We supply fixtures to psychiatric hospitals, whose patients may harm themselves with anything that holds a cord.
We need a corner washbasin with its own pedestal, faucet and valve. The side wall is on the user's left.

1. Size: at most 850 mm along the back wall and 560 mm out from it.
2. Access: working surface at most 865 mm above the floor. At the bowl's middle, knee room 685 mm high from the front edge to 205 mm back. At least 400 mm free above the floor throughout.
3. Strength: 4,450 N straight down anywhere on rim, shelf or bowl, without lasting damage.
4. Cords: nothing to tie to or hook on. No reachable gap over 2 mm, except drain openings up to 6 mm high. Plumbing shut in; only staff with a special tool can open it.
5. Water: hot or cold by a light touch, without gripping or twisting. Each touch gives 10 to 15 s of water, at most 1.9 L/min. A power cut shuts it off.
6. Supply: 3 to 8.6 bar, hot water tempered to 49 °C.
7. Electricity: at most 24 V at the fixture and 20 W.
8. Rough-in, from side wall and floor: 1/2 in NPT male stubs at 390 and 475 mm, 620 mm high; protected 120 V outlet at 225 mm, 660 mm high; waste for a 1-1/4 in tailpiece.
9. Anchors: 5/16 in. Backing rows in the back wall at 530, 657 and 784 mm; the side wall is backed throughout.
10. Mass: at most 40 kg, for two installers.
11. Surroundings: splashed, and wiped daily with hospital disinfectant.
12. Volume: 1,000 a year. This is a premium product; safety and service life come before cost.
13. Making: we have a general metal shop with cutting, forming, welding and machining, plus an assembly hall. Regular suppliers cover castings, plastics, rubber, composites, glass, finishing, wire goods and electronics.

The designer's answer:

**What the brief works out to**

The hardest load is 4,450 N at the front edge. At 508 mm from the back wall it makes 4,450 × 0.508 = 2,260 N·m. The top anchor row is at 784 mm and the frame's lower edge presses on the wall at about 490 mm, a lever of 294 mm. The top row then pulls with 7.7 kN, or 1.9 kN on each of four anchors if they share evenly. A load on one corner shares worse.

The second hard case is the valve. It must open at 8.6 bar with little electrical power, and close by itself.

**1. Hang a folded frame on both walls**

A pedestal down to the floor would carry the load easily, but it takes the free floor. A welded tube frame leaves openings that need covers anyway. I fold one 3 mm stainless 304 sheet into back plate, two side panels and top flanges. The side panels stand on edge, so they carry the moment to the walls.

There are 14 wall slots, 9.5 mm wide: ten in the back plate on the three backing rows, and four in the left panel. A window of 413 × 206 mm leaves the stubs and the outlet free.

At the top corners 3 mm is not enough. Take a strip 78 mm high and an anchor 23.5 mm from the side panel: 1,900 × 23.5 / (78 × 3² / 6) = 380 MPa, beyond yield. A 10 mm anchor plate is therefore welded into each top corner; 8 mm would leave about 210 MPa at the right one's slot. The right panel alone would reach as much at its nose, so a second 3 mm sheet, the doubler, is welded inside it.

**2. Cast the basin hollow and support it in three places**

China shrinks by about a tenth in firing, so two long wall faces would not stay flat enough for a 2 mm gap. A stainless basin would turn each cove and the curved step into a seam to weld and polish. Filled polyester resin, cast cold in a closed mould, gives coves, slopes and flat wall faces in one piece. Walls are 10 mm and the apron 12 mm. Upright faces have 1° of draft, except the two on the walls, which side boards form.

The basin is 762 mm wide and 508 mm deep, with the shelf at 857 mm. It bears on the left flange at 839 mm, the right flange at 813 mm, and a taped brace behind the apron. The left flange runs under the shelf, and a gusset props its tip from the front plate. Four screws from below enter brass inserts.

**3. Close the underside without losing the knees**

A 3 mm front plate runs back from the apron, drops at 30° and ends level at 719 mm. A channel closes the right side. The 3 mm seam to the apron is caulked with pick-resistant polyurethane, because a cast edge cannot meet sheet metal closely all the way round.

Below hangs a 1.5 mm stainless shroud, from 489 mm above the floor up to the front plate. Its front leans 20°: the top has room for the drain and the foot stays back. Six pinned six-lobe screws hold it.

**4. A faucet without an arch**

A spout with an arch is a hook. The body is a low lump, 192 × 75 mm at its foot; its back and ends slope inward toward the top, and its front leans out over the bowl. The spray head is recessed in the nose.

A mechanical timed button needs travel, and so a gap round it. One infrared sensor cannot choose between hot and cold. Two 22 mm piezo switches sense the strain of a finger and do not move.

The body is investment cast in phosphor bronze with walls of 3 to 3.5 mm, thicker at the front, then machined, polished and chromed. Two threaded rods clamp it through the deck.

**5. Let the water open the valve**

A direct valve with a 4 mm seat needs 0.86 N/mm² × 12.6 mm² = 11 N from its coil. I use a diaphragm valve with a pilot. The coil only lifts a plunger off a 0.6 mm hole, whose land is 0.8 mm across: 0.86 × 0.50 = 0.43 N, plus 0.25 N from the spring. The bleed hole is 0.4 mm, so the pilot vents faster than the bleed fills, and the diaphragm rises 1.5 mm. Without current the spring shuts the pilot.

There is one valve for hot and one for cold, 84 mm apart, joined by a tee. They sit in the pedestal, so the faucet needs only one tube. Bodies, covers and tee are PPS with 40% glass, for warm water under constant pressure.

**6. Keep mains voltage at the wall**

A plug-in supply sits in the outlet behind the shroud and gives regulated 20 V DC. With mains 10% high, a plain 24 V transformer would give about 26 V and 17 × 1.1² = 21 W, both over the limit, and a few volts more when idle. On 20 V the 50 Ω coils take at most 20² / 50 = 8 W each, about 17 W with the timer. Rectified 24 V AC would average 0.9 × 24 = 21.6 V, or 19.4 V with mains 10% low, so on 20 V the coils pull no less than they would then.

Each touch starts a timer of 1.1 × 1.2 MΩ × 10 µF × 0.9 = 11.9 s. The board sits in a gasketed case, and its wires dip below the gland to shed drips.

**7. A drain with one low opening**

A grating can be threaded from above. This drain has a closed cap and a single opening in its rim, 28 mm wide and 5 mm high. A second opening, or an eye in the cap, would let a thin lace in at one and out at the other. With its round ends the opening gives 135 mm². At 1.9 L/min the water passes it at 31,700 / 135 = 235 mm/s, which needs about 8 mm of head.

**Making, at 1,000 a year**

- Frame, doubler, plates, rail, brace, bracket and shroud: laser cut, folded where bent, and passivated. This needs one bend radius per thickness, and reliefs where bends meet.
- Basin: closed mould; the core leaves downward, so the underside has no undercut.
- Valve plastics, centring washers and timer case: injection moulded, with draft and even walls. The tee's seal grooves are turned, so no parting line crosses them.
- Diaphragm, plunger tip and drain gasket: compression moulded EPDM. Flat gaskets are die cut.
- Drain spud, plunger, core and diaphragm disc: turned from bar.
- Bought: switches, spray head, coils, checkstops, hoses, tube and fittings, power supply, gland, inserts and fasteners.

**Assembly, so that the last screws are the outside ones**

1. Weld anchor plates, nuts, doubler, front plate, gusset and side rail to the frame; press in the studs.
2. Build both valves, join them on the tee and screw them to their bracket.
3. Build the faucet with its switches, spray head and tube. Fit drain and faucet to the basin.
4. Anchor the frame. Hang valves and timer, and screw on the brace.
5. Lower the basin, drive its four screws from below and caulk the seam.
6. Connect water, waste and power, then screw on the shroud.

**Check against the brief**

1. Size: met, 762 × 508 mm. Overall height, for which no limit was set, is about 435 mm from the lowest screw heads to the faucet's crown.
2. Access: met. The shelf is at 857 mm, knee room is 714 mm under the lowest screw heads and, at 685 mm high, 219 mm deep against the 205 mm asked, and 485 mm is free above the floor.
3. Strength: to be tested. With a single right panel and 8 mm anchor plates I estimate 200 to 210 MPa at the panel's nose and at the right top anchor's slot; 304 yields from 205 MPa. That would leave no margin, where I would like 1.5. The doubler roughly halves the panel's stress, to about 105 MPa, and the 10 mm anchor plates bring the slot to 210 × (8/10)² = 134 MPa, a margin of 205 / 134 = 1.5. The tip of the right flange is rounded, because a sharp one may yield locally. A first sample needs a proof load at the front right corner, and one on the drain's cap, which bridges a 28 mm opening. The basin's own stress at rim, shelf and bowl is not worked out yet, nor is the anchors' pull under a corner load against what the backing holds. Both sums come before the sample.
4. Cords: **missed at the faucet.** Its front leans out 28 mm past its foot, and a loop can catch under it. The front must lose this overhang and the foot move up to the bowl's rim, so that the last drops still run into the bowl. The body's hollow, its waterway and the spray's place and aim have to be worked out afresh for that. Elsewhere the sizes are met: open sheet gaps stay under 2 mm, and the drain's one opening is 5 mm high. That holds on flat walls only: uneven ones need caulk along basin and shroud, which the model lacks. Whether a cord holds anywhere else is to be tested. The pinned screws meet the tool requirement.
5. Water: touch control and shut-off without power are met. The spray head is rated 1.9 L/min, the limit itself, so the supplier must state its highest flow at 3 to 8.6 bar; if that is more, a smaller head goes in. Time is to be tested. The diaphragm takes about 0.9 s to close, so with 1.3 MΩ the slowest board would give 14.5 + 0.9 = 15.4 s. With the chosen 1.2 MΩ the timer gives 10.6 to 13.4 s, and the water runs at most 13.4 + 0.9 = 14.3 s. That is close to both limits and the closing time is my estimate, so the water has to be timed on sample valves at 3 and 8.6 bar before the resistor is fixed.
6. Supply: to be tested. With a hot coil I estimate at least 0.94 N of pull, against 0.75 N needed at 8.6 bar. The tube is rated 10 bar at 60 °C.
7. Electricity: met, 20 V and about 17 W with both valves open, whether mains are high or low.
8. Rough-in: not shown at the stubs. The flexible hoses have 1/2 in pipe threads, but are drawn to 348 and 432 mm from the side wall, not 390 and 475 mm. Their run and length must be redrawn to suit. The outlet is free, and the tailpiece is 1-1/4 in.
9. Anchors: met, with slots on all three rows.
10. Mass: about 36.5 kg estimated, of which doubler and thicker anchor plates make 1.5 kg, to be weighed. The model still lists the basin as melamine, so its share has to be reckoned again for filled polyester.
11. Surroundings: to be tested, chiefly the caulk and the basin's surface against disinfectant.
12. Volume suits the processes; cost is not costed. Service life is not shown: the touches a year have to be asked of the buyer, and valves and switches run for them.
13. Making: met, within the shop and its suppliers.

The faucet's new front, the hoses' new run and the caulk along the walls are not in the model below yet, and I will not release it before they are.

design.py (build123d, millimetres) builds the pieces and their assembly, and ends with product, the parts list, where each made piece names the folder of its shop programs. Part 1 of 2:

FILE: design.py
"""Ligature-resistant corner lavatory, right-hand bowl, with a timed two-button faucet.
x runs from the side wall and -y from the back wall; heights are above the room's floor."""
from functools import cache
from itertools import accumulate
from math import cos, radians, tan

from build123d import *


# Basin
WIDTH, DEPTH, SHELF_DEPTH = 762, 508, 470
APRON_Z, DECK_Z, SHELF_Z, UPSTAND_Z, SPLASH_Z = 749, 832, 857, 889, 914
BOW_R, BOW_BLEND_R, CORNER_R = 965, 290, 63.5
NOSE_R, COVE_R, EDGE_R, RIM_R = 15.5, 12, 5, 10
DRAFT = 1  # upright faces lean in, except the two that lie on the walls
WALL, APRON_WALL = 10, 12
LEFT_WALL, BACK_WALL, RIGHT_WALL = 16.5, 18.5, 19  # at the height of the apron's edge
STEP_CENTRE, STEP_R, UPSTAND_STEP_X = (975, -400), 754, 203
SPLASH_LINE = [(-520, 753), (-297, 893), (-35, SPLASH_Z)]  # y, z
BOWL_X, DRAIN_Y, BOWL_FLOOR_Z = 479, -216, 731
BOWL_RIM = [(0, -439), (100, -433), (165, -423), (201, -397), (213, -360), (203, -289), (182, -209),
            (170, -173), (150, -145), (115, -133), (60, -137), (0, -139)]  # right half, from BOWL_X
BOWL_FALL = [(0, 0), (0.2, 0.06), (0.4, 0.17), (0.6, 0.34), (0.8, 0.6), (1, 1), (1.05, 1.12)]  # shares of run and rise
RECESS_R, RECESS_DEPTH, DRAIN_HOLE_R, DRAIN_BOSS_DEPTH = 38.5, 6.5, 22.5, 20
LEFT_SEAT_Z, RIGHT_SEAT_Z = 839, 813  # where the basin lies on the pedestal
RIB_INSET, RIB_BACK_Y, LEFT_RIB_Y, RIGHT_RIB_Y, RIB_KNEE_Y, RIB_KNEE_R = 11, -17, -462, -385, -447, 10  # bearing ribs
ROD_HOLE, SEAM = 10, 3  # the deck's holes for the faucet; the caulked room between apron and pedestal
INSERTS = [(x, y, z) for x, z in ((56, LEFT_SEAT_Z), (704, RIGHT_SEAT_Z)) for y in (-51, -178)]
INSERT_D, INSERT_L, WASHER_T = 12.7, 12.5, 3.2  # the insert bridges the flange's slot

# Pedestal and shroud; every brake bend has an inner radius of one thickness
PLATE_T, SKIN_T = 3, 1.5
SHROUD_Z, RAIL_Z, LIP_Z, BACK_TOP_Z = 489, 719, 762, RIGHT_SEAT_Z - 2 * PLATE_T
SHROUD_X, SHROUD_FOOT_Y, SHROUD_LEAN, SHROUD_R, SHROUD_GAP = 733, -218, 20, 22, 0.5
FRAME_X, SIDE_RAIL_X = SHROUD_X - SKIN_T, WIDTH - APRON_WALL - SEAM
RAIL_BACK_Y, RAIL_FRONT_Y, KNEE_SLOPE = -283, -322, 30
LEFT_PANEL_Y, RIGHT_PANEL_Y, GUSSET_Y, GUSSET_TOP, GUSSET_FOOT = -436, -388, -426, 45, 25
WINDOW, WINDOW_AT = (413, 206), (370, 657)
WALL_SLOT = (22, 9.5)  # 3/8 in wide, for 5/16 in anchors in wall backing or a carrier's 1/4-20 screws
BACK_SLOTS = [(WINDOW_AT[0] + side * dx, z) for dx, z in ((335, 784), (168, 784), (305, 657), (305, 530), (152, 530))
              for side in (-1, 1)]
SIDE_SLOTS = [(y, z) for y in (-51, -178) for z in (527, 806)]
RAIL_SCREWS = [(x, -311) for x in (30, 353, 676)]
FLOOR_SCREWS = [(x, -19) for x in (74, 662)]
ANCHOR_Z, ANCHOR_L, ANCHOR_T, ANCHOR_SLOT_X, ANCHOR_SLOT = BACK_SLOTS[0][1], 70, 10, -28, (33, 11)
BEND_BEVEL = PLATE_T + 0.5  # clears the inside of a bend
SIDE_SCREW = (-41, 695)  # y, z
BRACE_L, BRACE_Y, BRACE_LEG, TAPE_T, TAPE_GAP = 360, -470, 26, 3.2, 2.1
BRACE_SCREWS = [(BOWL_X + dx, BRACE_Y + 17) for dx in (-160, 160)]
UNC, UNC_PITCH, UNC_HOLE, HEAD_H, WELD_NUT_T = 6.35, 1.27, 8, 3.4, 5  # 1/4-20 UNC

# Faucet, from the middle of its foot
FAUCET_Y, GASKET_T, GASKET_SQUEEZE = -78, 0.8, 0.1
FAUCET_L, FAUCET_W, FAUCET_R, FAUCET_EDGE_R, FAUCET_WALL = 192, 75, 25, 8.5, 3.5
FAUCET_ROWS = [(0, FAUCET_L, -FAUCET_W / 2, FAUCET_W / 2), (45, 173, -49.5, 18), (90, 139, -76, -7)]  # z, length, front y, back y
HUMP_ROWS, HUMP_X = [(-85, 79), (-30, 85), (40, 33)], 39  # y and z of its ridge; half width
BUTTON_AT, SHOULDER_OUT, SHOULDER_FORWARD = (56, -18, 50), 12, 21
SPRAY_AT, SPRAY_TILT, SPRAY_D, SPRAY_DEPTH = (0, -60.5, 66), 29, 24, 8.5  # M24 x 1 recessed spray head
CORE_LEAN, PORT_Y, PORT_RISE, PORT_DEPTH = 13, -13, 51, 22
SWITCH_D, SWITCH_HOLE, SWITCH_L = 22, 22.2, 18  # M22 x 1 piezo switch
FAUCET_PLATE_T, SERVICE_HOLE, ROD_PITCH, ROD_L, CONE_R, CONE_H, NOSE_H = 3, 38, 101.6, 76, 19, 12, 4  # 4 in centres
PLATE_SCREWS = [(x, y) for x in (-27, 27) for y in (-25, 25)]
PLATE_HOLE, COUNTERSINK_D = 4.5, 9  # for ISO 10642 M4
G14, G14_PITCH, G14_CORE, G14_DEPTH = 13.16, 1.337, 11.8, 12
SPOT_FACE_D, SPOT_FACE_STOCK = 20, 0.5
NPT_12, HOSE_THREAD = 21.3, 11  # 1/2 NPT; drawn parallel
TUBE_D, TUBE_BORE, FITTING_THREAD, FITTING_L = 9.5, 6.35, 9, 25  # 3/8 x 1/4 in tube

# Drain, from the bowl's floor
CAP_R, CAP_TOP_R, CAP_RIM_Z, CAP_CROWN, CAP_TURN = 28.5, 26.5, 0.5, 4.5, 7
OPENING, OPENING_Z = (28, 5), -3.5  # only one, so that a lace finds no second way out
SPUD_D, SPUD_PITCH, SPUD_BORE, SPUD_L = 41.3, 1.588, 29, 46  # 1-5/8-16 thread
SPUD_ROOF_Z, SPUD_NECK_Z, THROAT_DEPTH = -0.5, SPUD_D / 2 - CAP_R - RECESS_DEPTH, RECESS_DEPTH + CAP_R - DRAIN_HOLE_R
TAIL_D, TAIL_WALL, TAIL_PITCH, TAIL_THREAD, TAIL_L = 31.75, 1.5, 0.941, 11, 100  # 1-1/4-27 tailpiece
SEAL_D, SEAL_T, SEAL_SQUEEZE, LOCKNUT_AF, LOCKNUT_H = 56, 4, 0.6, 48, 11

# Valves, from the bracket's face, z along the plunger
VALVE_X, VALVE_Z, VALVE_PITCH, BRACKET_OFFSET, BRACKET_STUD_Z = WINDOW_AT[0], 730, 84, 15, 785
CHAMBER_R, CHAMBER_Z, CUP_R, CUP_H, SEAT_BORE, SEAT_Z, PORT_Z, POST, POST_D = 14, 8, 17.5, 28, 8, 27, 13, 18.5, 8.5
SOCKET_D, SOCKET_END, INLET_END, O_RING = 17.1, 29, 36, (14, 1.8)  # size 015 O-ring
MOUTH_D, MOUTH_L, LEAD_IN, SOCKET_OUTSIDE = 18.4, 6.5, 20, 24  # the ring, 17.8 across, passes the mouth and the clip's notches untouched
SPIGOT_R, PLUG_L = SOCKET_D / 2 - 0.15, INLET_END - CUP_R - 0.5
GROOVE_R, GROOVE_L, LIP_L, LIP_CHAMFER = O_RING[0] / 2 + 0.1, 2.4, 2, 0.5
CLIP_WIRE, CLIP_X, CLIP_DEPTH, CLIP_SLOT = 1.6, 8.2, 4, 2
PAD_T, DISC_D, DISC_T, STEM_D, LIFT, BLEED_D, BLEED_R = 2, 19, 1.5, 4.5, 1.5, 0.4, 10.3
BEAD_R, BEAD_W, BEAD_H, POST_HOLE = 15.7, 1.4, 1.2, 3.1
# The pilot's land is small, so that a hot coil lifts the plunger against the full supply pressure
PILOT_Z, PILOT_D, PILOT_LAND, PILOT_BASE, BARB_D, BARB_L = 32, 0.6, 0.8, 4, 5.8, 1.5
PLUNGER_D, PLUNGER_L, PLUNGER_BORE, STROKE = 8, 21.5, 10, 2
TIP_T, KNOB_D, KNOB_L, KNOB_LEAD, NECK_D, NECK_L = 1.5, 5, 1.2, 0.6, 4, 1.5
PLUNGER_TOP = PILOT_Z + TIP_T + PLUNGER_L
SPRING_D, SPRING_POCKET, SPRING_WIRE, SPRING_L = 3, 3.3, 0.25, PLUNGER_BORE + STROKE
COVER_T, COVER_TOP, COIL_Z, COIL_H, YOKE_T, COIL_OHMS = 4, 35.5, 38.5, 35, 1.7, 50
CORE_Z, CORE_TOP, CORE_PROUD = PLUNGER_TOP + STROKE + 0.8, COIL_Z + COIL_H - YOKE_T, 1.5  # a skin keeps the core dry and the plunger from sticking
CORE_L, CORE_SCREW, CORE_THREAD, CORE_DRILL, CORE_HOLE = CORE_TOP - CORE_Z, 3, 6, 2.5, 8  # M3
BRANCH_D, BRANCH_L, CHECKSTOP_L, HOSE_NUT_L = 19.5, 26, 34, 18
SUPPLY_Z = 622

# Timer, from the middle of its back
TIMER_AT, POWER_AT = (88, 712), (225, 660)  # x, z
CASE_L, CASE_W, CASE_H, CASE_WALL, CASE_STUD_Y = 112, 86, 35, 2.5, 33
LUG_X, LUG_D, LID_GASKET_T, LID_STOP_H, LID_STOP_D = 60.5, 7.5, 2, 1.3, 5.5  # the lid's screws stand outside its seal
LID_SCREWS = [(x, y) for x in (-LUG_X, LUG_X) for y in (-30, 30)]
BOARD_L, BOARD_W, BOARD_T, BOARD_X, BOARD_Z = 72, 52, 1.6, -14, 11
BOARD_SCREWS = [(x, y) for x in (-31, 21) for y in (-21, 21)]
TERMINAL_X, TERMINAL_YS, TERMINAL_PITCH, GLAND_Z = 31, (-18, -9, 0, 9, 18), 3.5, 18.5
STUD_D, STUD_L, STUD_HOLE, SEAL_WASHER_T, GLAND_HOLE = 5, 15, 6, 1.5, 16.2
WIRE_D, WIRE_RING = 1.4, 3.2
BRACKET_STUDS = [(VALVE_X + dx, BRACKET_STUD_Z) for dx in (-51, 51)]
TIMER_STUDS = [(TIMER_AT[0], TIMER_AT[1] + dz) for dz in (-CASE_STUD_Y, CASE_STUD_Y)]

UP, DOWN = (Align.CENTER, Align.CENTER, Align.MIN), (Align.CENTER, Align.CENTER, Align.MAX)
FROM_CORNER, FLIP = (Align.MIN, Align.MAX), Rot(180, 0, 0)
SHOULDER = Plane(BUTTON_AT, z_dir=(tan(radians(SHOULDER_OUT)), -tan(radians(SHOULDER_FORWARD)), 1))
BUTTONS = [Plane((-SHOULDER.origin.X, *BUTTON_AT[1:]), z_dir=(-SHOULDER.z_dir.X, SHOULDER.z_dir.Y, SHOULDER.z_dir.Z)), SHOULDER]
SPRAY = Plane(Pos(SPRAY_AT) * Rot(90 + SPRAY_TILT, 0, 0))
PORT = Plane(Pos(0, PORT_Y, 0) * Rot(CORE_LEAN, 0, 0) * Pos(0, 0, PORT_RISE) * FLIP)
GLAND = Plane(Pos(CASE_L / 2, 0, 0) * Rot(0, DRAFT, 0) * Pos(0, 0, GLAND_Z) * Rot(0, 90, 0))
POSTS = [(x, y) for x in (-POST, POST) for y in (-POST, POST)]
FEET = [POSTS[0], POSTS[3]]


def turned(*profile):
    """A solid of revolution about z through (r, z) points."""
    with BuildPart() as part:
        with BuildSketch(Plane.XZ):
            with BuildLine():
                Polyline(*profile, close=True)
            make_face()
        revolve()
    return part.part


def hexagon(across_flats, z0, z1):
    with BuildPart() as part:
        with BuildSketch(Plane.XY.offset(z0)):
            RegularPolygon(across_flats / 2, 6, major_radius=False)
        extrude(amount=z1 - z0)
    return part.part


def tapered(d, z0, z1, plane=Plane.XY, draft=DRAFT / 2):
    """A moulded boss or core pin: d across at z0, narrowing toward z1."""
    end = d / 2 - abs(z1 - z0) * tan(radians(draft))
    return turned((0, z0), (d / 2, z0), (end, z1), (0, z1)).moved(plane.location)


def strip(t, *middle):
    """The section of a bent sheet, from the points of its middle line."""
    with BuildSketch() as section:
        with BuildLine():
            FilletPolyline(*middle, radius=1.5 * t)
        trace(line_width=t)
    return section.sketch


def edges_in(part, low, high):
    """The edges whose middle lies in a box."""
    return [e for e in part.edges() if all(a <= v <= b for a, v, b in zip(low, e @ 0.5, high))]


def basin_plan(inset=0, past=0):
    """The apron's outline, set in by inset, running past the walls by past."""
    with BuildSketch() as plan:
        with Locations((BOWL_X, BOW_R - DEPTH)):
            Circle(BOW_R - inset)
        with Locations((-past, past)):
            Rectangle(BOWL_X + past, SHELF_DEPTH + past - inset, align=FROM_CORNER)
            Rectangle(WIDTH + past - inset, 2 * DEPTH, align=FROM_CORNER, mode=Mode.INTERSECT)
        for corner, radius in ((1, BOW_BLEND_R + inset), (-1, CORNER_R - inset)):
            fillet(plan.vertices().filter_by(lambda v: v.Y < DRAIN_Y).sort_by(Axis.X)[corner], radius)
    return plan.sketch


def drawn_up(plan):
    """A plan that rises from the apron's edge with draft, cut square at both walls."""
    with BuildPart() as block:
        extrude(Plane.XY.offset(APRON_Z) * plan, 180, taper=DRAFT)
        for wall in (Plane.YZ, Plane.XZ):
            split(bisect_by=wall)
    return block.part


def above_deck(drop=0):
    """All above the deck, the curved step and the shelf, lowered by drop."""
    foot, rise = STEP_R + 0.4 * drop, SHELF_Z - DECK_Z
    with BuildPart() as air:
        with BuildSketch(Plane.XZ.shift_origin((0, 0, DECK_Z - drop))) as section:
            Polygon((0, 0), (foot, 0), (foot + rise, rise), (1200, rise), (1200, 150), (0, 150), align=None)
            fillet(section.vertices().filter_by_position(Axis.X, foot - 1, foot + rise + 1), 18)
        revolve()
    return air.part.moved(Pos(STEP_CENTRE))


def bowl(grow=0):
    """The bowl's hollow, or with grow its outside: the rim blends into a circle at the drain."""
    drain = Vector(0, DRAIN_Y)
    rim = [Vector(x, y) - drain for x, y in BOWL_RIM + [(-x, y) for x, y in BOWL_RIM[-2::-1]]]
    run = [0, *accumulate((b - a).length for a, b in zip(rim, rim[1:]))]
    floor, sections = BOWL_FLOOR_Z - grow, []
    for out, up in BOWL_FALL:
        centre = Vector(BOWL_X, DRAIN_Y, floor + up * (DECK_Z - floor))
        points = [centre + p * out + p.normalized() * ((RECESS_R - 2) * (1 - out) + grow * (1 + 0.4 * out)) for p in rim]
        across = (points[1] - points[-2]) / (2 * run[1])
        sections.append(Wire([Edge.make_spline(points, [across, across], parameters=run, scale=False)]))
    return Solid.make_loft(sections)


def basin_underside():
    """The room behind the apron, open toward both walls."""
    with BuildPart() as room:
        extrude(Plane.XY.offset(APRON_Z) * basin_plan(APRON_WALL, 40), SHELF_Z - APRON_Z, taper=DRAFT)
        add(above_deck(WALL), mode=Mode.SUBTRACT)
        fillet(edges_in(room.part, (0, -DEPTH, DECK_Z - WALL - 1), (100, -400, SHELF_Z)), 4)
        with BuildSketch(Plane.XY.offset(APRON_Z)), Locations((-40, 40)):  # a rebate lightens the back upstand's root
            Rectangle(WIDTH + 40 - APRON_WALL, 50, align=FROM_CORNER)
        extrude(amount=DECK_Z + 6 - APRON_Z, taper=DRAFT)
        for x, y, d, top in ((0, 0, 34, UPSTAND_Z), (WIDTH - 17, -5, 22, SPLASH_Z)):  # pins core out its corners
            with Locations((x, y)):
                add(tapered(d, APRON_Z, top - 8, draft=DRAFT))
    return room.part


def shelf_rib():
    """Lies on the left flange and runs down into the apron, whose end it carries."""
    with BuildPart() as rib:
        with BuildSketch(Plane.XY.offset(APRON_Z)), Locations((RIB_INSET, (RIB_BACK_Y + LEFT_RIB_Y) / 2)):
            SlotOverall(RIB_BACK_Y - LEFT_RIB_Y, 0.7 * WALL, rotation=90)
        extrude(amount=LEFT_SEAT_Z + WALL - APRON_Z, taper=-DRAFT)
        with BuildSketch(Plane.YZ) as under:
            Polygon((LEFT_RIB_Y - 1, APRON_Z), (0, APRON_Z), (0, LEFT_SEAT_Z), (RIB_KNEE_Y, LEFT_SEAT_Z), align=None)
            fillet(under.vertices().group_by(Axis.Y)[-1].sort_by(Axis.X)[0], RIB_KNEE_R)
        extrude(amount=2 * RIB_INSET, dir=(1, 0, 0), mode=Mode.SUBTRACT)
    return rib.part


@cache
def make_basin():
    with BuildPart() as walls:
        with BuildSketch(mode=Mode.PRIVATE) as plan, Locations((-WALL, WALL)):
            Rectangle(WIDTH + WALL, SHELF_DEPTH + WALL, align=FROM_CORNER)
        add(drawn_up(plan.sketch))
        with BuildSketch(Plane.XY.offset(APRON_Z)), Locations((LEFT_WALL, -BACK_WALL)):
            RectangleRounded(WIDTH - LEFT_WALL - RIGHT_WALL, 700, COVE_R, align=FROM_CORNER)
        extrude(amount=200, taper=-DRAFT, mode=Mode.SUBTRACT)
        with BuildSketch(Plane.YZ.offset(100)) as fall:  # the splash wall falls toward the front
            Polygon(*SPLASH_LINE, (20, SPLASH_Z), (20, 950), (SPLASH_LINE[0][0], 950), align=None)
            fillet(fall.vertices().filter_by_position(Axis.X, -400, 0), 180)
        extrude(amount=WIDTH, mode=Mode.SUBTRACT)
        with BuildSketch(Plane.XZ.shift_origin((0, 0, UPSTAND_Z))):  # lower round the shelf
            Polygon((0, 0), (UPSTAND_STEP_X, 0), (UPSTAND_STEP_X + 60, 60), (0, 60), align=None)
        extrude(amount=DEPTH, mode=Mode.SUBTRACT)
        fillet(walls.edges().filter_by(Axis.Y).filter_by_position(Axis.X, 100, BOWL_X), COVE_R)
        fillet(edges_in(walls.part, (WIDTH - 6, -250, UPSTAND_Z), (WIDTH, -100, SPLASH_Z)), EDGE_R)
        fillet(edges_in(walls.part, (5, -DEPTH, APRON_Z + 1), (LEFT_WALL, -100, SPLASH_Z)), EDGE_R)
    blank = drawn_up(basin_plan(past=WALL))
    with BuildPart() as top:
        add(blank)
        add(above_deck(), mode=Mode.SUBTRACT)
        fillet(edges_in(top.part, (5, -DEPTH, DECK_Z), (100, -400, SPLASH_Z)), NOSE_R)
        add(walls.part & blank)
    with BuildPart() as basin:
        for half in top.part.split(Plane.YZ.offset(BOWL_X), Keep.BOTH):  # the cove runs out at both front corners
            add(half.fillet(COVE_R, edges_in(half, (340, -BACK_WALL, DECK_Z - 1), (700, -10, DECK_Z + 1))))
        add(basin_underside(), mode=Mode.SUBTRACT)
        add(split(bowl(WALL), Plane.XY.offset(DECK_Z - WALL / 2), Keep.BOTTOM, mode=Mode.PRIVATE))
        add(bowl(), mode=Mode.SUBTRACT)
        fillet(basin.faces().filter_by(Plane.XY).filter_by_position(Axis.Z, DECK_Z - 1, DECK_Z + 1)[0].inner_wires()[0].edges(), RIM_R)
        with Locations((BOWL_X, DRAIN_Y, BOWL_FLOOR_Z)):
            add(turned((0, -WALL + 2), (RECESS_R + 6, -WALL + 2), (SEAL_D / 2 + 4, -DRAIN_BOSS_DEPTH), (0, -DRAIN_BOSS_DEPTH)))
            add(drain_recess(), mode=Mode.SUBTRACT)
        add(shelf_rib())
        with BuildSketch(Plane.XY.offset(RIGHT_SEAT_Z)), Locations((FRAME_X - RIB_INSET, (RIB_BACK_Y + RIGHT_RIB_Y) / 2)):
            SlotOverall(RIB_BACK_Y - RIGHT_RIB_Y, WALL, rotation=90)
        extrude(amount=WALL + 1, taper=-2 * DRAFT)
        with Locations(*INSERTS):
            add(tapered(24, WALL + 1, 0, draft=2 * DRAFT))
            add(tapered(INSERT_D + 0.4, 0, INSERT_L + 1), mode=Mode.SUBTRACT)
        for dx, d in ((0, SERVICE_HOLE), (-ROD_PITCH / 2, ROD_HOLE), (ROD_PITCH / 2, ROD_HOLE)):
            with Locations((BOWL_X + dx, FAUCET_Y)):
                add(tapered(d, DECK_Z, DECK_Z - WALL, draft=DRAFT), mode=Mode.SUBTRACT)
    return basin.part


def drain_recess():
    """The dish round the drain's cap, its conical seat and the hole."""
    with BuildPart() as recess:
        add(turned((0, 4), (RECESS_R + 3, 4), (RECESS_R - 6, -RECESS_DEPTH), (CAP_R, -RECESS_DEPTH), (DRAIN_HOLE_R, -THROAT_DEPTH),
                   (DRAIN_HOLE_R + 0.2, -DRAIN_BOSS_DEPTH), (0, -DRAIN_BOSS_DEPTH)))
        fillet(recess.edges().filter_by(GeomType.CIRCLE).sort_by(SortBy.RADIUS)[-2], 6)
    return recess.part

def knee(z):
    """The y of the front plate's sloping top face at height z."""
    return RAIL_FRONT_Y + PLATE_T * tan(radians(KNEE_SLOPE / 2)) - (z - RAIL_Z - PLATE_T) / tan(radians(KNEE_SLOPE))


def shroud_front(z):
    """The y of the shroud's outer face at height z."""
    return SHROUD_FOOT_Y - (z - SHROUD_Z) * tan(radians(SHROUD_LEAN))

def right_outline(low):
    """The right panel's outline from its nose down and back to the height low."""
    rail, knee_z = RAIL_Z + PLATE_T, LIP_Z - 4
    return [(RIGHT_PANEL_Y, RIGHT_SEAT_Z - 20), (knee(knee_z), knee_z + 8), (knee(knee_z), knee_z), (knee(rail), rail), (-255, rail), (-30, low)]


def make_pedestal_frame():
    """Back plate, side panels and flanges in one sheet."""
    t, bend, rail = PLATE_T, 2 * PLATE_T, RAIL_Z + PLATE_T
    floor = SHROUD_Z + SKIN_T
    low, gap, ear = floor + bend + 2, bend + 3, LEFT_SEAT_Z - bend
    left = [(LEFT_PANEL_Y, LIP_Z), (knee(LIP_Z), LIP_Z), (knee(rail), rail), (RAIL_BACK_Y + 5, rail), (shroud_front(low) + 4, low)]
    right = right_outline(low)
    sides = ((0, LEFT_PANEL_Y, LEFT_SEAT_Z, 76, left), (FRAME_X - t, RIGHT_PANEL_Y, RIGHT_SEAT_Z, 688, right))  # x, front, top, flange's edge, outline
    with BuildPart() as frame:
        extrude(Plane.XY.offset(low) * strip(t, (t / 2, -gap), (t / 2, -t / 2), (FRAME_X - t / 2, -t / 2), (FRAME_X - t / 2, -gap)),
                ear - low, dir=(0, 0, 1))
        with BuildSketch(Plane.XZ):  # the back plate rises to the top of the left panel
            Polygon((80, ear), (160, BACK_TOP_Z), (FRAME_X, BACK_TOP_Z), (FRAME_X, ear), align=None)
        extrude(amount=gap, mode=Mode.SUBTRACT)
        extrude(Plane.YZ.offset(gap) * strip(t, (-t / 2, low + t), (-t / 2, floor + t / 2), (-32, floor + t / 2)), FRAME_X - 2 * gap, dir=(1, 0, 0))
        for x, front, top, edge, outline in sides:
            with BuildSketch(Plane.YZ.offset(x)) as panel:
                Polygon((-gap, low), (-gap, top - bend), (front, top - bend), *outline, align=None)
                fillet(panel.vertices().filter_by(lambda v: abs(v.Y - rail) < 1), 6)
            extrude(amount=t, dir=(1, 0, 0))
            extrude(Plane.XZ.offset(gap) * strip(t, (x + t / 2, top - gap), (x + t / 2, top - t / 2), (edge, top - t / 2)), -front - gap, dir=(0, -1, 0))
        with BuildSketch(Plane.XY.offset(RIGHT_SEAT_Z)):
            with Locations((FRAME_X - 20, RIGHT_PANEL_Y)):  # rounds the right flange's tip, which could yield if sharp
                Rectangle(20, 20)
            with Locations((FRAME_X - 9, RIGHT_PANEL_Y + 11)):
                Circle(12, mode=Mode.SUBTRACT)
            with Locations((FRAME_X - 20, -250)):  # the right flange clears the bowl
                RectangleRounded(60, 160, 10, align=(Align.MAX, Align.MAX))
        extrude(amount=-t, mode=Mode.SUBTRACT)
        with BuildSketch(Plane.XZ):
            with Locations(WINDOW_AT):
                RectangleRounded(*WINDOW, 12)
            with Locations(*BACK_SLOTS):
                SlotOverall(*WALL_SLOT)
            with Locations(*BRACKET_STUDS, *TIMER_STUDS):
                Circle(STUD_D / 2)
        extrude(amount=t, mode=Mode.SUBTRACT)
        with BuildSketch(Plane.YZ), Locations(*SIDE_SLOTS):
            SlotOverall(*WALL_SLOT)
        extrude(amount=t, mode=Mode.SUBTRACT)
        for x, y, z in INSERTS:
            with BuildSketch(Plane.XY.offset(z)), Locations((x, y)):
                SlotOverall(*WALL_SLOT, rotation=90)
            extrude(amount=-t, mode=Mode.SUBTRACT)
        with Locations(*[(x, y, floor) for x, y in FLOOR_SCREWS], Pos(FRAME_X, *SIDE_SCREW) * Rot(0, -90, 0)):
            Cylinder(UNC_HOLE / 2, t, align=UP, mode=Mode.SUBTRACT)
    return frame.part


def make_panel_doubler():
    """Lines the right panel from its nose to the anchor plate."""
    back, top, low = -PLATE_T - ANCHOR_T - 1, RIGHT_SEAT_Z - PLATE_T - BEND_BEVEL, SHROUD_Z + 20
    with BuildPart() as doubler:
        with BuildSketch(Plane.YZ.offset(FRAME_X - 2 * PLATE_T)) as outline:
            Polygon((back, low), (back, top), (RIGHT_PANEL_Y, top), *right_outline(low), align=None)
            fillet(outline.vertices().filter_by(lambda v: abs(v.Y - RAIL_Z - PLATE_T) < 1), 6)
            with Locations(SIDE_SCREW):  # clears the weld nut
                Circle(11, mode=Mode.SUBTRACT)
        extrude(amount=PLATE_T)
    return doubler.part


def make_anchor_plate(bevelled=True):
    """Welded into a top corner of the frame, it leads the pull of side panel and flange to the wall anchor.
    Turned half round, it suits the other corner."""
    right, left = (seat - PLATE_T - ANCHOR_Z for seat in (RIGHT_SEAT_Z, LEFT_SEAT_Z))
    with BuildPart() as plate:
        with BuildSketch() as outline:
            with Locations((0, right)):
                Rectangle(ANCHOR_L, right + left, align=(Align.MAX, Align.MAX))
            chamfer(outline.vertices().group_by(Axis.X)[-1], BEND_BEVEL)
            with Locations((ANCHOR_SLOT_X, 0)):
                SlotOverall(*ANCHOR_SLOT, mode=Mode.SUBTRACT)
        extrude(amount=ANCHOR_T)
        if bevelled:  # clears the frame's bend
            chamfer(plate.edges().filter_by(Axis.Y).group_by(Axis.Z)[0].sort_by(Axis.X)[-1], BEND_BEVEL)
    return plate.part


def make_shelf_gusset():
    """Stands on the front plate and props the tip of the left flange."""
    height = LEFT_SEAT_Z - PLATE_T - LIP_Z
    with BuildPart() as gusset:
        with BuildSketch() as outline:
            Polygon((0, 0), (GUSSET_FOOT, 0), (GUSSET_TOP, height), (0, height), align=None)
            chamfer(outline.vertices().group_by(Axis.Y)[-1].sort_by(Axis.X)[0], BEND_BEVEL)
        extrude(amount=PLATE_T)
    return gusset.part


def make_front_plate():
    """Closes the underside from the apron to the shroud."""
    t, low, high = PLATE_T, RAIL_Z + PLATE_T / 2, LIP_Z - PLATE_T / 2
    foot = RAIL_FRONT_Y + t / 2 * tan(radians(KNEE_SLOPE / 2))
    top = foot - (high - low) / tan(radians(KNEE_SLOPE))
    with BuildPart() as plate:
        extrude(Plane.YZ * strip(t, (RAIL_BACK_Y, low), (foot, low), (top, high), (-DEPTH, high)), SIDE_RAIL_X, dir=(1, 0, 0))
        extrude(Plane.XY.offset(RAIL_Z) * basin_plan(APRON_WALL + SEAM), LIP_Z, mode=Mode.INTERSECT)
        with Locations(*[(x, y, RAIL_Z) for x, y in RAIL_SCREWS], *[(x, y, LIP_Z - t) for x, y in BRACE_SCREWS]):
            Cylinder(UNC_HOLE / 2, t, align=UP, mode=Mode.SUBTRACT)
    return plate.part


def make_side_rail():
    """A channel that closes the gap between the right panel and the apron."""
    t, web, low = PLATE_T, SIDE_RAIL_X - PLATE_T / 2, RAIL_Z + PLATE_T
    high, relief = LIP_Z - 2 * t, low + 2.5 * t
    with BuildPart() as rail:
        with BuildSketch(Plane.YZ.offset(SIDE_RAIL_X - t)):
            Polygon((0, relief), (0, high), (knee(high - 2), high), (knee(high - 2), high - 2), (knee(low + 0.5), low + 0.5),
                    (RAIL_BACK_Y - 1.5, low + 0.5), (RAIL_BACK_Y - 1.5, relief), align=None)  # bend relief
        extrude(amount=t, dir=(1, 0, 0))
        for z, rise, end in ((LIP_Z - t / 2, -2 * t, knee(high - 2)), (low + t / 2, 2.5 * t, RAIL_BACK_Y)):
            extrude(Plane.XZ * strip(t, (web, z + rise), (web, z), (FRAME_X, z)), -end, dir=(0, -1, 0))
    return rail.part


def make_seam_caulk():
    """The bead that shuts the seam under the basin, between apron and pedestal."""
    with BuildPart() as bead:
        add(basin_underside())
        with Locations((0, 0, LIP_Z)):
            Box(WIDTH, DEPTH, 3 * PLATE_T, align=(*FROM_CORNER, Align.MAX), mode=Mode.INTERSECT)
        extrude(Plane.XY.offset(APRON_Z) * basin_plan(APRON_WALL + SEAM, WALL), LIP_Z, mode=Mode.SUBTRACT)
    return bead.part


def make_front_brace():
    """."""
    t = PLATE_T
    low, high, web, edge = LIP_Z + t / 2, DECK_Z - WALL - TAPE_GAP - t / 2, BRACE_Y + t / 2, BRACE_Y + BRACE_LEG
    with BuildPart() as brace:
        extrude(Plane.YZ.offset(BOWL_X) * strip(t, (edge, low), (web, low), (web, high), (edge - 6, high)), BRACE_L / 2, both=True)
        with Locations(*[(x, y, LIP_Z) for x, y in BRACE_SCREWS]):
            Cylinder(UNC_HOLE / 2, t, align=UP, mode=Mode.SUBTRACT)
    return brace.part


def make_shroud():
    """It reaches both walls, the front plate and the side rail, so that no hook goes in."""
    t, lean, corner_x = SKIN_T, radians(SHROUD_LEAN), SHROUD_X - SHROUD_R
    low, high, inward, seam = SHROUD_Z + t / 2, RAIL_Z - t / 2, t / 2 / cos(lean), SHROUD_Z + t + SHROUD_GAP
    top, step_y = RAIL_Z - SHROUD_GAP, RAIL_BACK_Y + 1
    with BuildPart() as outside:
        with BuildSketch(Plane(Pos(0, SHROUD_FOOT_Y, SHROUD_Z) * Rot(SHROUD_LEAN, 0, 0)).offset(-120)) as section:
            Rectangle(SHROUD_X, 350, align=Align.MIN)
            fillet(section.vertices().group_by(Axis.X)[-1].sort_by(Axis.Y)[0], SHROUD_R)
        extrude(amount=400)
        with BuildSketch(Plane.YZ.offset(corner_x)):
            Polygon((0, seam), (0, top + PLATE_T), (step_y, top + PLATE_T), (step_y, top), (-DEPTH, top), (-DEPTH, seam), align=None)
        extrude(amount=2 * SHROUD_R, dir=(1, 0, 0), mode=Mode.INTERSECT)
    with BuildPart() as shroud:
        extrude(Plane.YZ * strip(t, (0, low), (shroud_front(low) + inward, low), (shroud_front(high) + inward, high),
                                 (RAIL_FRONT_Y + 1, high)), corner_x, dir=(1, 0, 0))
        for face in outside.faces().filter_by(lambda f: f.normal_at().X > 0.1):  # rounded corner and end panel
            thicken(face, -t)
        with Locations(Pos(corner_x, shroud_front(RAIL_Z), RAIL_Z) * Rot(SHROUD_LEAN, 0, 0)):  # the flange's bend relief, welded shut
            Box(t, 6 * t, 6 * t, align=(Align.MIN, Align.CENTER, Align.CENTER), mode=Mode.SUBTRACT)
        with BuildSketch(Plane.XY.offset(SHROUD_Z)) as floor:
            with Locations((corner_x - 2, 0)):
                Rectangle(SHROUD_R + 2, -SHROUD_FOOT_Y - 2.5, align=FROM_CORNER)
            fillet(floor.vertices().group_by(Axis.X)[-1].sort_by(Axis.Y)[0], SHROUD_R)
            with Locations((corner_x, SHROUD_FOOT_Y + 8)):  # a relief for the rolled corner, which is welded shut
                Rectangle(SHROUD_R, 8, align=FROM_CORNER, mode=Mode.SUBTRACT)
        extrude(amount=t)
        with Locations(*[(x, y, RAIL_Z - t) for x, y in RAIL_SCREWS], *[(x, y, SHROUD_Z) for x, y in FLOOR_SCREWS],
                       Pos(SHROUD_X, *SIDE_SCREW) * Rot(0, -90, 0)):
            Cylinder(UNC_HOLE / 2, t, align=UP, mode=Mode.SUBTRACT)
    return shroud.part


def faucet_form(rows, wall=0):
    """The leaning body under its two flat shoulders and the hump between them; with wall, the room inside."""
    plane = SHOULDER.offset(-wall)
    shoulder = lambda x, y: (x, plane.origin.Z - ((x - plane.origin.X) * plane.z_dir.X + (y - plane.origin.Y) * plane.z_dir.Y) / plane.z_dir.Z)
    with BuildPart() as crown:
        for y, ridge in HUMP_ROWS:
            with BuildSketch(Plane.XZ.offset(-y)):
                with BuildLine():
                    Bezier((0, ridge - wall), (17 - wall, ridge - wall), (29 - wall, ridge - wall), shoulder(27 - wall, y), shoulder(HUMP_X - wall, y))
                    Polyline(shoulder(HUMP_X - wall, y), shoulder(110, y), (110, -10), (0, -10))
                    mirror(about=Plane.YZ)
                make_face()
        loft()
    with BuildPart() as form:
        for z, length, front, back in rows:
            with BuildSketch(Plane.XY.offset(z)), Locations((0, (front + back) / 2)):
                RectangleRounded(length - 2 * wall, back - front - 2 * wall, FAUCET_R - wall)
        loft()
        add(crown.part, mode=Mode.INTERSECT)
        sides = form.faces().filter_by(lambda f: 0 < f.center().Z and f.bounding_box().min.Z < 1)
        fillet([e for f in sides for e in f.edges() if e.bounding_box().min.Z > 1], FAUCET_EDGE_R - wall)
    return form.part


@cache
def faucet_room():
    """The hollow under the faucet, less the water boss and four screw bosses."""
    lean = Vector(0, -tan(radians(CORE_LEAN)), 1)
    with BuildPart() as room:
        add(faucet_form([(z, length, 1 - FAUCET_W / 2 + z * lean.Y, back) for z, length, _, back in FAUCET_ROWS], FAUCET_WALL))
        with BuildSketch(PORT.offset(SPOT_FACE_STOCK)), Locations((0, 12)):
            SlotCenterToCenter(24, 23, rotation=90)
        extrude(amount=-45, mode=Mode.SUBTRACT)
        with BuildSketch(Plane.XY.offset(FAUCET_PLATE_T)), Locations(*[(x, y + (5.5 if y > 0 else -3)) for x, y in PLATE_SCREWS]):
            SlotCenterToCenter(10, 9, rotation=90)
        extrude(amount=90, dir=lean, mode=Mode.SUBTRACT)
    return room.part


@cache
def faucet_casting():
    with BuildPart() as casting:
        add(faucet_form(FAUCET_ROWS))
        add(faucet_room(), mode=Mode.SUBTRACT)
    return casting.part


FAUCET_HOLES = [  # plane at the mouth, drill, depth, point angle, thread, pitch, thread depth
    *[(plane, SWITCH_HOLE, FAUCET_WALL + 1, 180, 0, 0, 0) for plane in BUTTONS],
    (SPRAY, SPRAY_D - 1, SPRAY_DEPTH, 180, SPRAY_D, 1, SPRAY_DEPTH - 2),
    (PORT, G14_CORE, PORT_DEPTH, 118, G14, G14_PITCH, G14_DEPTH),
    (Plane(SPRAY.location * Pos(0, -6, -SPRAY_DEPTH)), 6, 20, 118, 0, 0, 0),
    *[(Plane((x, y, FAUCET_PLATE_T), z_dir=(0, 0, -1)), 3.3, 12, 118, 4, 0.7, 9) for x, y in PLATE_SCREWS]]


def make_faucet_body():
    with BuildPart() as body:
        add(faucet_casting())
        with Locations(PORT):
            Cylinder(SPOT_FACE_D / 2, 2 * SPOT_FACE_STOCK, align=UP, mode=Mode.SUBTRACT)
        for plane, d, depth, point, thread, _, thread_depth in FAUCET_HOLES:
            with Locations(plane):
                add(turned((0, 1), (d / 2, 1), (d / 2, -depth), (0, -depth - d / 2 / tan(radians(point / 2)))), mode=Mode.SUBTRACT)
                if thread:
                    add(turned((0, 1), (thread / 2, 1), (thread / 2, -thread_depth), (0, -thread_depth)), mode=Mode.SUBTRACT)
    return body.part


def faucet_sheet(inset, t, rod_hole):
    with BuildPart() as sheet:
        with BuildSketch():
            RectangleRounded(FAUCET_L - 2 * inset, FAUCET_W - 2 * inset, FAUCET_R - inset)
            Circle(SERVICE_HOLE / 2, mode=Mode.SUBTRACT)
            with GridLocations(ROD_PITCH, 0, 2, 1):
                Circle(rod_hole / 2, mode=Mode.SUBTRACT)
        extrude(amount=t)
    return sheet.part


def make_faucet_plate(drilled=True):
    """."""
    with BuildPart() as plate:
        add(faucet_sheet(FAUCET_WALL + 1.75, FAUCET_PLATE_T, UNC_HOLE))
        if drilled:
            with Locations(*[Pos(x, y) * FLIP for x, y in PLATE_SCREWS]):
                CounterSinkHole(PLATE_HOLE / 2, COUNTERSINK_D / 2, counter_sink_angle=90)
    return plate.part


def make_deck_gasket():
    """Thin solid rubber: a firm seat that takes no cord."""
    return faucet_sheet(0.5, GASKET_T, UNC_HOLE)


def make_centring_washer():
    """A hollow cone with a hub for the rod."""
    nose = ROD_HOLE / 2 - 0.35
    return turned((3.5, NOSE_H), (nose - 0.3, NOSE_H), (nose, 0), (10, 0), (CONE_R, 1.5 - CONE_H), (CONE_R, -CONE_H), (CONE_R - 2, -CONE_H),
                  (9, -2.5), (7.2, -2.5), (7, -CONE_H), (3.35, -CONE_H))


def make_drain_spud():
    shank, relief = SPUD_D / 2, TAIL_THREAD - SPUD_L
    with BuildPart() as spud:
        with BuildSketch(Plane.XZ):
            with BuildLine():
                TangentArc((0, CAP_CROWN), (CAP_TOP_R, CAP_RIM_Z), tangent=(1, 0))
                Polyline((CAP_TOP_R, CAP_RIM_Z), (CAP_R, -RECESS_DEPTH), (shank, SPUD_NECK_Z), (shank, 1 - SPUD_L), (shank - 1, -SPUD_L),
                         (TAIL_D / 2, -SPUD_L), (TAIL_D / 2, relief), (SPUD_BORE / 2, relief), (SPUD_BORE / 2, SPUD_ROOF_Z),
                         (0, SPUD_ROOF_Z), (0, CAP_CROWN))
            make_face()
        revolve()
        with BuildSketch(Plane.XZ.shift_origin((0, 0, OPENING_Z))):
            SlotOverall(*OPENING)
        extrude(amount=CAP_R + 1, mode=Mode.SUBTRACT)
    return spud.part


def make_drain_gasket():
    """Its cone enters the basin's hole."""
    bore = SPUD_D / 2
    return turned((bore, 0), (SEAL_D / 2, 0), (SEAL_D / 2 - 1, SEAL_T), (DRAIN_HOLE_R, SEAL_T), (bore + 1, SEAL_T + 3), (bore, SEAL_T + 3))


def make_drain_washer():
    """."""
    return make_ring(SPUD_D + 0.7, SEAL_D + 2, SKIN_T)


def make_drain_locknut(bore=SPUD_D):
    """."""
    with BuildPart() as nut:
        Cylinder(SEAL_D / 2 + 1, 3, align=DOWN)
        add(hexagon(LOCKNUT_AF, -LOCKNUT_H, 0))
        Hole(bore / 2)
    return nut.part


def make_tailpiece():
    """."""
    r = TAIL_D / 2
    return turned((r - TAIL_WALL, 0), (r - 0.6, 0), (r, -0.6), (r, -TAIL_L), (r - TAIL_WALL, -TAIL_L))


def make_valve_bracket():
    """."""
    t, wall, face = SKIN_T, -PLATE_T - SKIN_T / 2, -PLATE_T - BRACKET_OFFSET + SKIN_T / 2
    with BuildPart() as bracket:
        extrude(Plane.YZ.offset(VALVE_X) * strip(t, (wall, BRACKET_STUD_Z + 10), (wall, BRACKET_STUD_Z - 18), (face, BRACKET_STUD_Z - 18),
                                                 (face, VALVE_Z - POST - 8)), VALVE_PITCH / 2 + POST + 8, both=True)
        with BuildSketch(Plane.XZ):
            with Locations(*BRACKET_STUDS):
                SlotOverall(9, STUD_HOLE)
            with Locations(*[(VALVE_X + side * VALVE_PITCH / 2 + x, VALVE_Z + y) for side in (-1, 1) for x, y in FEET]):
                Circle(2.1)
        extrude(amount=30, mode=Mode.SUBTRACT)
    return bracket.part


def valve_ports(hand):
    """The planes on the axes of outlet and inlet."""
    return Plane((0, 0, PORT_Z), z_dir=(hand, 0, 0)), Plane((0, 0, PORT_Z), z_dir=(0, -1, 0))


def socket(plane, end, mouth):
    """The bore for an O-ring spigot: a wide mouth, mouth deep, and a lead-in."""
    cone = (MOUTH_D - SOCKET_D) / 2 / tan(radians(LEAD_IN))
    return turned((0, CUP_R), (SOCKET_D / 2, CUP_R), (SOCKET_D / 2, end - mouth - cone), (MOUTH_D / 2, end - mouth),
                  (MOUTH_D / 2, end + 1), (0, end + 1)).moved(plane.location)


def spigot_end(z, grooved=True):
    """The profile of a spigot that ends at z, from its O-ring's groove on."""
    lip, shoulder = z - LIP_L, z - LIP_L - GROOVE_L
    groove = [(SPIGOT_R, shoulder), (GROOVE_R, shoulder), (GROOVE_R, lip), (SPIGOT_R, lip)] if grooved else []
    return [*groove, (SPIGOT_R, z - LIP_CHAMFER), (SPIGOT_R - LIP_CHAMFER, z), (0, z)]


def bead(play=0):
    """The profile of the groove in the valve body's rim, or with play of the diaphragm's bead."""
    top, foot, z = BEAD_W / 2 - play, BEAD_W / 2 - play - 0.15, CUP_H - BEAD_H + play
    return [(BEAD_R - top, CUP_H), (BEAD_R - foot, z), (BEAD_R + foot, z), (BEAD_R + top, CUP_H)]

def make_valve_body(hand):
    """A ring chamber round a raised seat."""
    outlet, inlet = valve_ports(1)
    with BuildPart() as body:
        with BuildSketch(Plane.XY.offset(PORT_Z), mode=Mode.PRIVATE) as waist:
            Circle(CUP_R)
            for angle in (45, -45):
                Rectangle(2.8 * POST, 3, rotation=angle)
        extrude(waist.sketch, CUP_H - PORT_Z, taper=DRAFT / 2)
        extrude(waist.sketch, CHAMBER_Z - 3 - PORT_Z, taper=DRAFT / 2)
        with Locations(*POSTS):
            add([tapered(POST_D, PORT_Z, z) for z in (0, CUP_H)])
        add([tapered(SOCKET_OUTSIDE, CHAMBER_R - 1, end, plane, 0) for plane, end in ((outlet, SOCKET_END), (inlet, INLET_END))])
        add(tapered(2 * CHAMBER_R, CUP_H, CHAMBER_Z), mode=Mode.SUBTRACT)
        add(tapered(13.5, CHAMBER_Z, SEAT_Z))
        with BuildSketch(Plane.YZ.shift_origin((0, 0, PORT_Z))):  # the outlet's duct crosses the chamber
            Circle(6.2)
            Polygon((-6.2, 0), (-6.3, -6), (6.3, -6), (6.2, 0), align=None)
        extrude(amount=CHAMBER_R + 1)
        add(tapered(SEAT_BORE, SEAT_Z, CHAMBER_Z), mode=Mode.SUBTRACT)
        add([tapered(7.5, SOCKET_END, 0, outlet), socket(outlet, SOCKET_END, 0),
             tapered(8, INLET_END, CHAMBER_R - 2, inlet), socket(inlet, INLET_END, MOUTH_L)], mode=Mode.SUBTRACT)
        add(turned(*bead()), mode=Mode.SUBTRACT)
        with BuildSketch(Plane.XY.offset(PORT_Z), mode=Mode.PRIVATE) as notches:  # for the clip's legs
            with Locations((0, CLIP_DEPTH - INLET_END)), GridLocations(2 * CLIP_X - CLIP_WIRE + 8, 0, 2, 1):
                Rectangle(8, CLIP_SLOT)
        for amount in (PORT_Z, -PORT_Z):
            extrude(notches.sketch, amount, taper=-DRAFT / 2, mode=Mode.SUBTRACT)
        with Locations(*POSTS):
            add([tapered(POST_HOLE, CUP_H, PORT_Z + 3), tapered(POST_HOLE, 0, PORT_Z)], mode=Mode.SUBTRACT)
    return body.part if hand > 0 else body.part.mirror(Plane.YZ)


def make_valve_cover():
    """Clamps the diaphragm's rim and guides the plunger in a closed tube, whose end is moulded round the core."""
    roof, stop = SEAT_Z + PAD_T + DISC_T + LIFT, PLUNGER_TOP + STROKE
    with BuildPart() as cover:
        with BuildSketch(Plane.XY.offset(CUP_H)):
            RectangleRounded(2 * POST + 9, 2 * POST + 9, 4.5)
        extrude(amount=COVER_T, taper=DRAFT)
        add([tapered(2 * CUP_R, CUP_H + 1, COVER_TOP, draft=DRAFT), tapered(15, COVER_TOP, COIL_Z - 0.3, draft=20),
             tapered(10.7, COVER_TOP, CORE_TOP - CORE_PROUD)])
        add([tapered(2 * CUP_R - 0.6, CUP_H, CUP_H + 0.8 * PAD_T), tapered(2 * CHAMBER_R, CUP_H, roof),
             tapered(PLUNGER_D + 0.7, roof, stop), make_solenoid_core(drilled=False).moved(Pos(0, 0, CORE_Z))], mode=Mode.SUBTRACT)
        with Locations(*POSTS):
            add(tapered(4, CUP_H + COVER_T, CUP_H), mode=Mode.SUBTRACT)
    return cover.part


def make_solenoid_core(drilled=True):
    """The fixed pole that draws the plunger, knurled into the cover."""
    with BuildPart() as core:
        Cylinder(PLUNGER_D / 2, CORE_L, align=UP)
        if drilled:
            with Locations((0, 0, CORE_L)):
                Hole(CORE_SCREW / 2, CORE_THREAD)
                Hole(CORE_DRILL / 2, CORE_HOLE)
    return core.part


def make_diaphragm():
    """Seat pad, rolling web with the bleed hole, and a rim whose bead locates it and lets it in one way up."""
    pad = SEAT_Z + PAD_T
    with BuildPart() as diaphragm:
        add(turned((STEM_D / 2, SEAT_Z), (11, SEAT_Z), (11.7, SEAT_Z - 1.2), (13, SEAT_Z - 1.2), (13.8, CUP_H), *bead(0.05), (CUP_R - 1, CUP_H),
                   (CUP_R - 1, CUP_H + PAD_T), (CHAMBER_R - 0.2, CUP_H + PAD_T), (12.6, SEAT_Z - 0.3), (12.2, SEAT_Z - 0.3),
                   (11.4, SEAT_Z + 0.9), (DISC_D / 2, SEAT_Z + 0.9), (DISC_D / 2, pad), (STEM_D / 2, pad)))
        with Locations((BLEED_R, 0, pad)):
            Hole(BLEED_D / 2)
    return diaphragm.part


def make_diaphragm_disc():
    """Bridges the seat and carries the pilot hole in a cone."""
    top, end = PILOT_Z - SEAT_Z - PAD_T, -PAD_T - BARB_L
    return turned((PILOT_D / 2, top), (PILOT_LAND / 2, top), (PILOT_BASE / 2, DISC_T), (DISC_D / 2, DISC_T), (DISC_D / 2, 0), (STEM_D / 2, 0),
                  (STEM_D / 2, -PAD_T), (BARB_D / 2, -PAD_T), (PILOT_BASE / 2, end), (PILOT_D / 2, end))


def make_plunger():
    """Its knob holds the rubber tip."""
    r, shoulder, floor = PLUNGER_D / 2, KNOB_L + NECK_L, PLUNGER_L - PLUNGER_BORE
    return turned((0, 0), (KNOB_D / 2 - KNOB_LEAD, 0), (KNOB_D / 2, KNOB_LEAD), (KNOB_D / 2, KNOB_L), (NECK_D / 2, KNOB_L),
                  (NECK_D / 2, shoulder), (r, shoulder), (r, PLUNGER_L), (SPRING_POCKET / 2, PLUNGER_L), (SPRING_POCKET / 2, floor), (0, floor))


def make_plunger_tip():
    """A cap that shuts the pilot hole."""
    r, rim = PLUNGER_D / 2 - 0.4, KNOB_L + NECK_L - 0.1
    return turned((0, -TIP_T), (r - 0.1, -TIP_T), (r, rim), (NECK_D / 2, rim), (NECK_D / 2, KNOB_L), (KNOB_D / 2, KNOB_L),
                  (KNOB_D / 2, KNOB_LEAD), (KNOB_D / 2 - KNOB_LEAD, 0), (0, 0))


def make_plunger_spring():
    """."""
    return make_ring(SPRING_D - 2 * SPRING_WIRE, SPRING_D, SPRING_L)


TEE_COLLAR, TEE_END = VALVE_PITCH / 2 - SOCKET_END - 0.4, VALVE_PITCH / 2 - CUP_R - 0.5


def make_valve_tee(machined=True):
    """."""
    with BuildPart() as tee:
        half = turned((0, 0), (SPIGOT_R, 0), (SPIGOT_R, TEE_COLLAR - 2.2), (11, TEE_COLLAR - 2), (11, TEE_COLLAR), (SPIGOT_R, TEE_COLLAR),
                      *spigot_end(TEE_END, machined))
        with Locations(Rot(0, 90, 0), Rot(0, -90, 0)):
            add(half)
        add(tapered(BRANCH_D, 0, BRANCH_L))
        with Locations(Rot(0, 90, 0), Rot(0, -90, 0)):
            add(tapered(10.5, TEE_END, 0), mode=Mode.SUBTRACT)
        add(tapered(G14_CORE, BRANCH_L, 0), mode=Mode.SUBTRACT)
        if machined:
            add(tapered(G14, BRANCH_L, BRANCH_L - G14_DEPTH, draft=0), mode=Mode.SUBTRACT)
    return tee.part


def make_timer_case(drilled=True):
    """."""
    with BuildPart() as case:
        with BuildSketch():
            RectangleRounded(CASE_L, CASE_W, 6)
        extrude(amount=CASE_H, taper=-DRAFT)
        with BuildSketch(Plane.XY.offset(CASE_H)), Locations(*[(0, y) for _, y in LID_SCREWS[:2]]):
            SlotCenterToCenter(2 * LUG_X, LUG_D)
        extrude(amount=CASE_H, dir=(0, 0, -1), taper=DRAFT / 2)
        with BuildSketch(Plane.XY.offset(CASE_WALL)):
            RectangleRounded(CASE_L - 2 * CASE_WALL, CASE_W - 2 * CASE_WALL, 6 - CASE_WALL)
        extrude(amount=CASE_H, taper=-DRAFT, mode=Mode.SUBTRACT)
        for places, d, foot, top, depth in ((LID_SCREWS, LID_STOP_D, CASE_H, CASE_H + LID_STOP_H, 11),
                                            ([(BOARD_X + x, y) for x, y in BOARD_SCREWS], 7, CASE_WALL, BOARD_Z, 9)):
            with Locations(*places):
                add(tapered(d, foot, top))
                add(tapered(2.3, top, top - depth), mode=Mode.SUBTRACT)
        with Locations(*LID_SCREWS):
            add(tapered(4, 0, CASE_H - 12), mode=Mode.SUBTRACT)
        if drilled:
            add(tapered(GLAND_HOLE, 1, -CASE_WALL - 1, GLAND, 0), mode=Mode.SUBTRACT)
            with GridLocations(0, 2 * CASE_STUD_Y, 1, 2):
                Hole(STUD_HOLE / 2)
    return case.part


def lid_sheet(t, hole):
    with BuildPart() as sheet:
        with BuildSketch():
            RectangleRounded(2 * LUG_X + 13, CASE_W + 3, 6)
            with Locations(*LID_SCREWS):
                Circle(hole / 2, mode=Mode.SUBTRACT)
        extrude(amount=t)
    return sheet.part


def make_timer_lid():
    """Seats on the case's four stops."""
    return lid_sheet(SKIN_T, 3.5)


def make_lid_gasket():
    """The case's rim presses a third into it."""
    return lid_sheet(LID_GASKET_T, LID_STOP_D + 0.5)


def make_timer_board():
    """."""
    with BuildPart() as board:
        with BuildSketch():
            Rectangle(BOARD_L, BOARD_W)
            with Locations(*BOARD_SCREWS):
                Circle(1.6, mode=Mode.SUBTRACT)
        extrude(amount=BOARD_T)
    return board.part


# Bought parts
def make_security_screw(length):
    """Button head with a six-lobe socket and a centre pin."""
    with BuildPart() as screw:
        with BuildSketch(Plane.XZ):
            with BuildLine():
                Polyline((2.8, HEAD_H), (0, HEAD_H), (0, -length), (UNC / 2, -length), (UNC / 2, 0), (5.6, 0), (5.6, 0.8))
                RadiusArc((5.6, 0.8), (2.8, HEAD_H), -5)
            make_face()
        revolve()
        with BuildSketch(Plane.XY.offset(1)):
            Circle(2.5)
            with PolarLocations(2.7, 6):
                Circle(0.9, mode=Mode.SUBTRACT)
            Circle(0.8, mode=Mode.SUBTRACT)
        extrude(amount=3, mode=Mode.SUBTRACT)
    return screw.part


def make_tapping_screw(d, length):
    return turned((0, -length), (0.1 * d, -length), (d / 2, 0.8 * d - length), (d / 2, 0), (0.95 * d, 0), (0.95 * d, 0.48 * d),
                  (0.63 * d, 0.83 * d), (0, 0.83 * d))


def make_coil_screw():
    return turned((0, -6), (CORE_SCREW / 2, -6), (CORE_SCREW / 2, 0), (2.8, 0), (2.8, 1.1), (1.7, 2.4), (0, 2.4))


def make_ring(bore, outside, height):
    return turned((bore / 2, 0), (outside / 2, 0), (outside / 2, height), (bore / 2, height))


def make_nut(d, across_flats, height):
    with BuildPart() as nut:
        add(hexagon(across_flats, 0, height))
        Hole(d / 2)
    return nut.part


def make_weld_nut():
    with BuildPart() as nut:
        Cylinder(9.5, WELD_NUT_T, align=UP)
        Box(19, 12.5, WELD_NUT_T, align=UP, mode=Mode.INTERSECT)
        Hole(UNC / 2)
    return nut.part


def make_piezo_switch():
    return turned((0, 2.6), (9.5, 2.6), (9.7, 2), (10, 3), (12.5, 3), (15, 1.8), (16, 0.6), (16, 0), (SWITCH_D / 2, 0),
                  (SWITCH_D / 2, -SWITCH_L), (0, -SWITCH_L))


def make_spray_head():
    with BuildPart() as head:
        add(turned((0, -0.5), (9, -0.5), (9, -1.5), (10.5, -1.5), (10.5, -0.5), (SPRAY_D / 2, -0.5), (SPRAY_D / 2, 2.5 - SPRAY_DEPTH),
                   (11.3, 2.5 - SPRAY_DEPTH), (11.3, -SPRAY_DEPTH), (9.5, -SPRAY_DEPTH), (9.5, -3), (0, -3)))
        with PolarLocations(6.5, 12), Locations((0, 0, -0.5)):
            Hole(0.75)
    return head.part
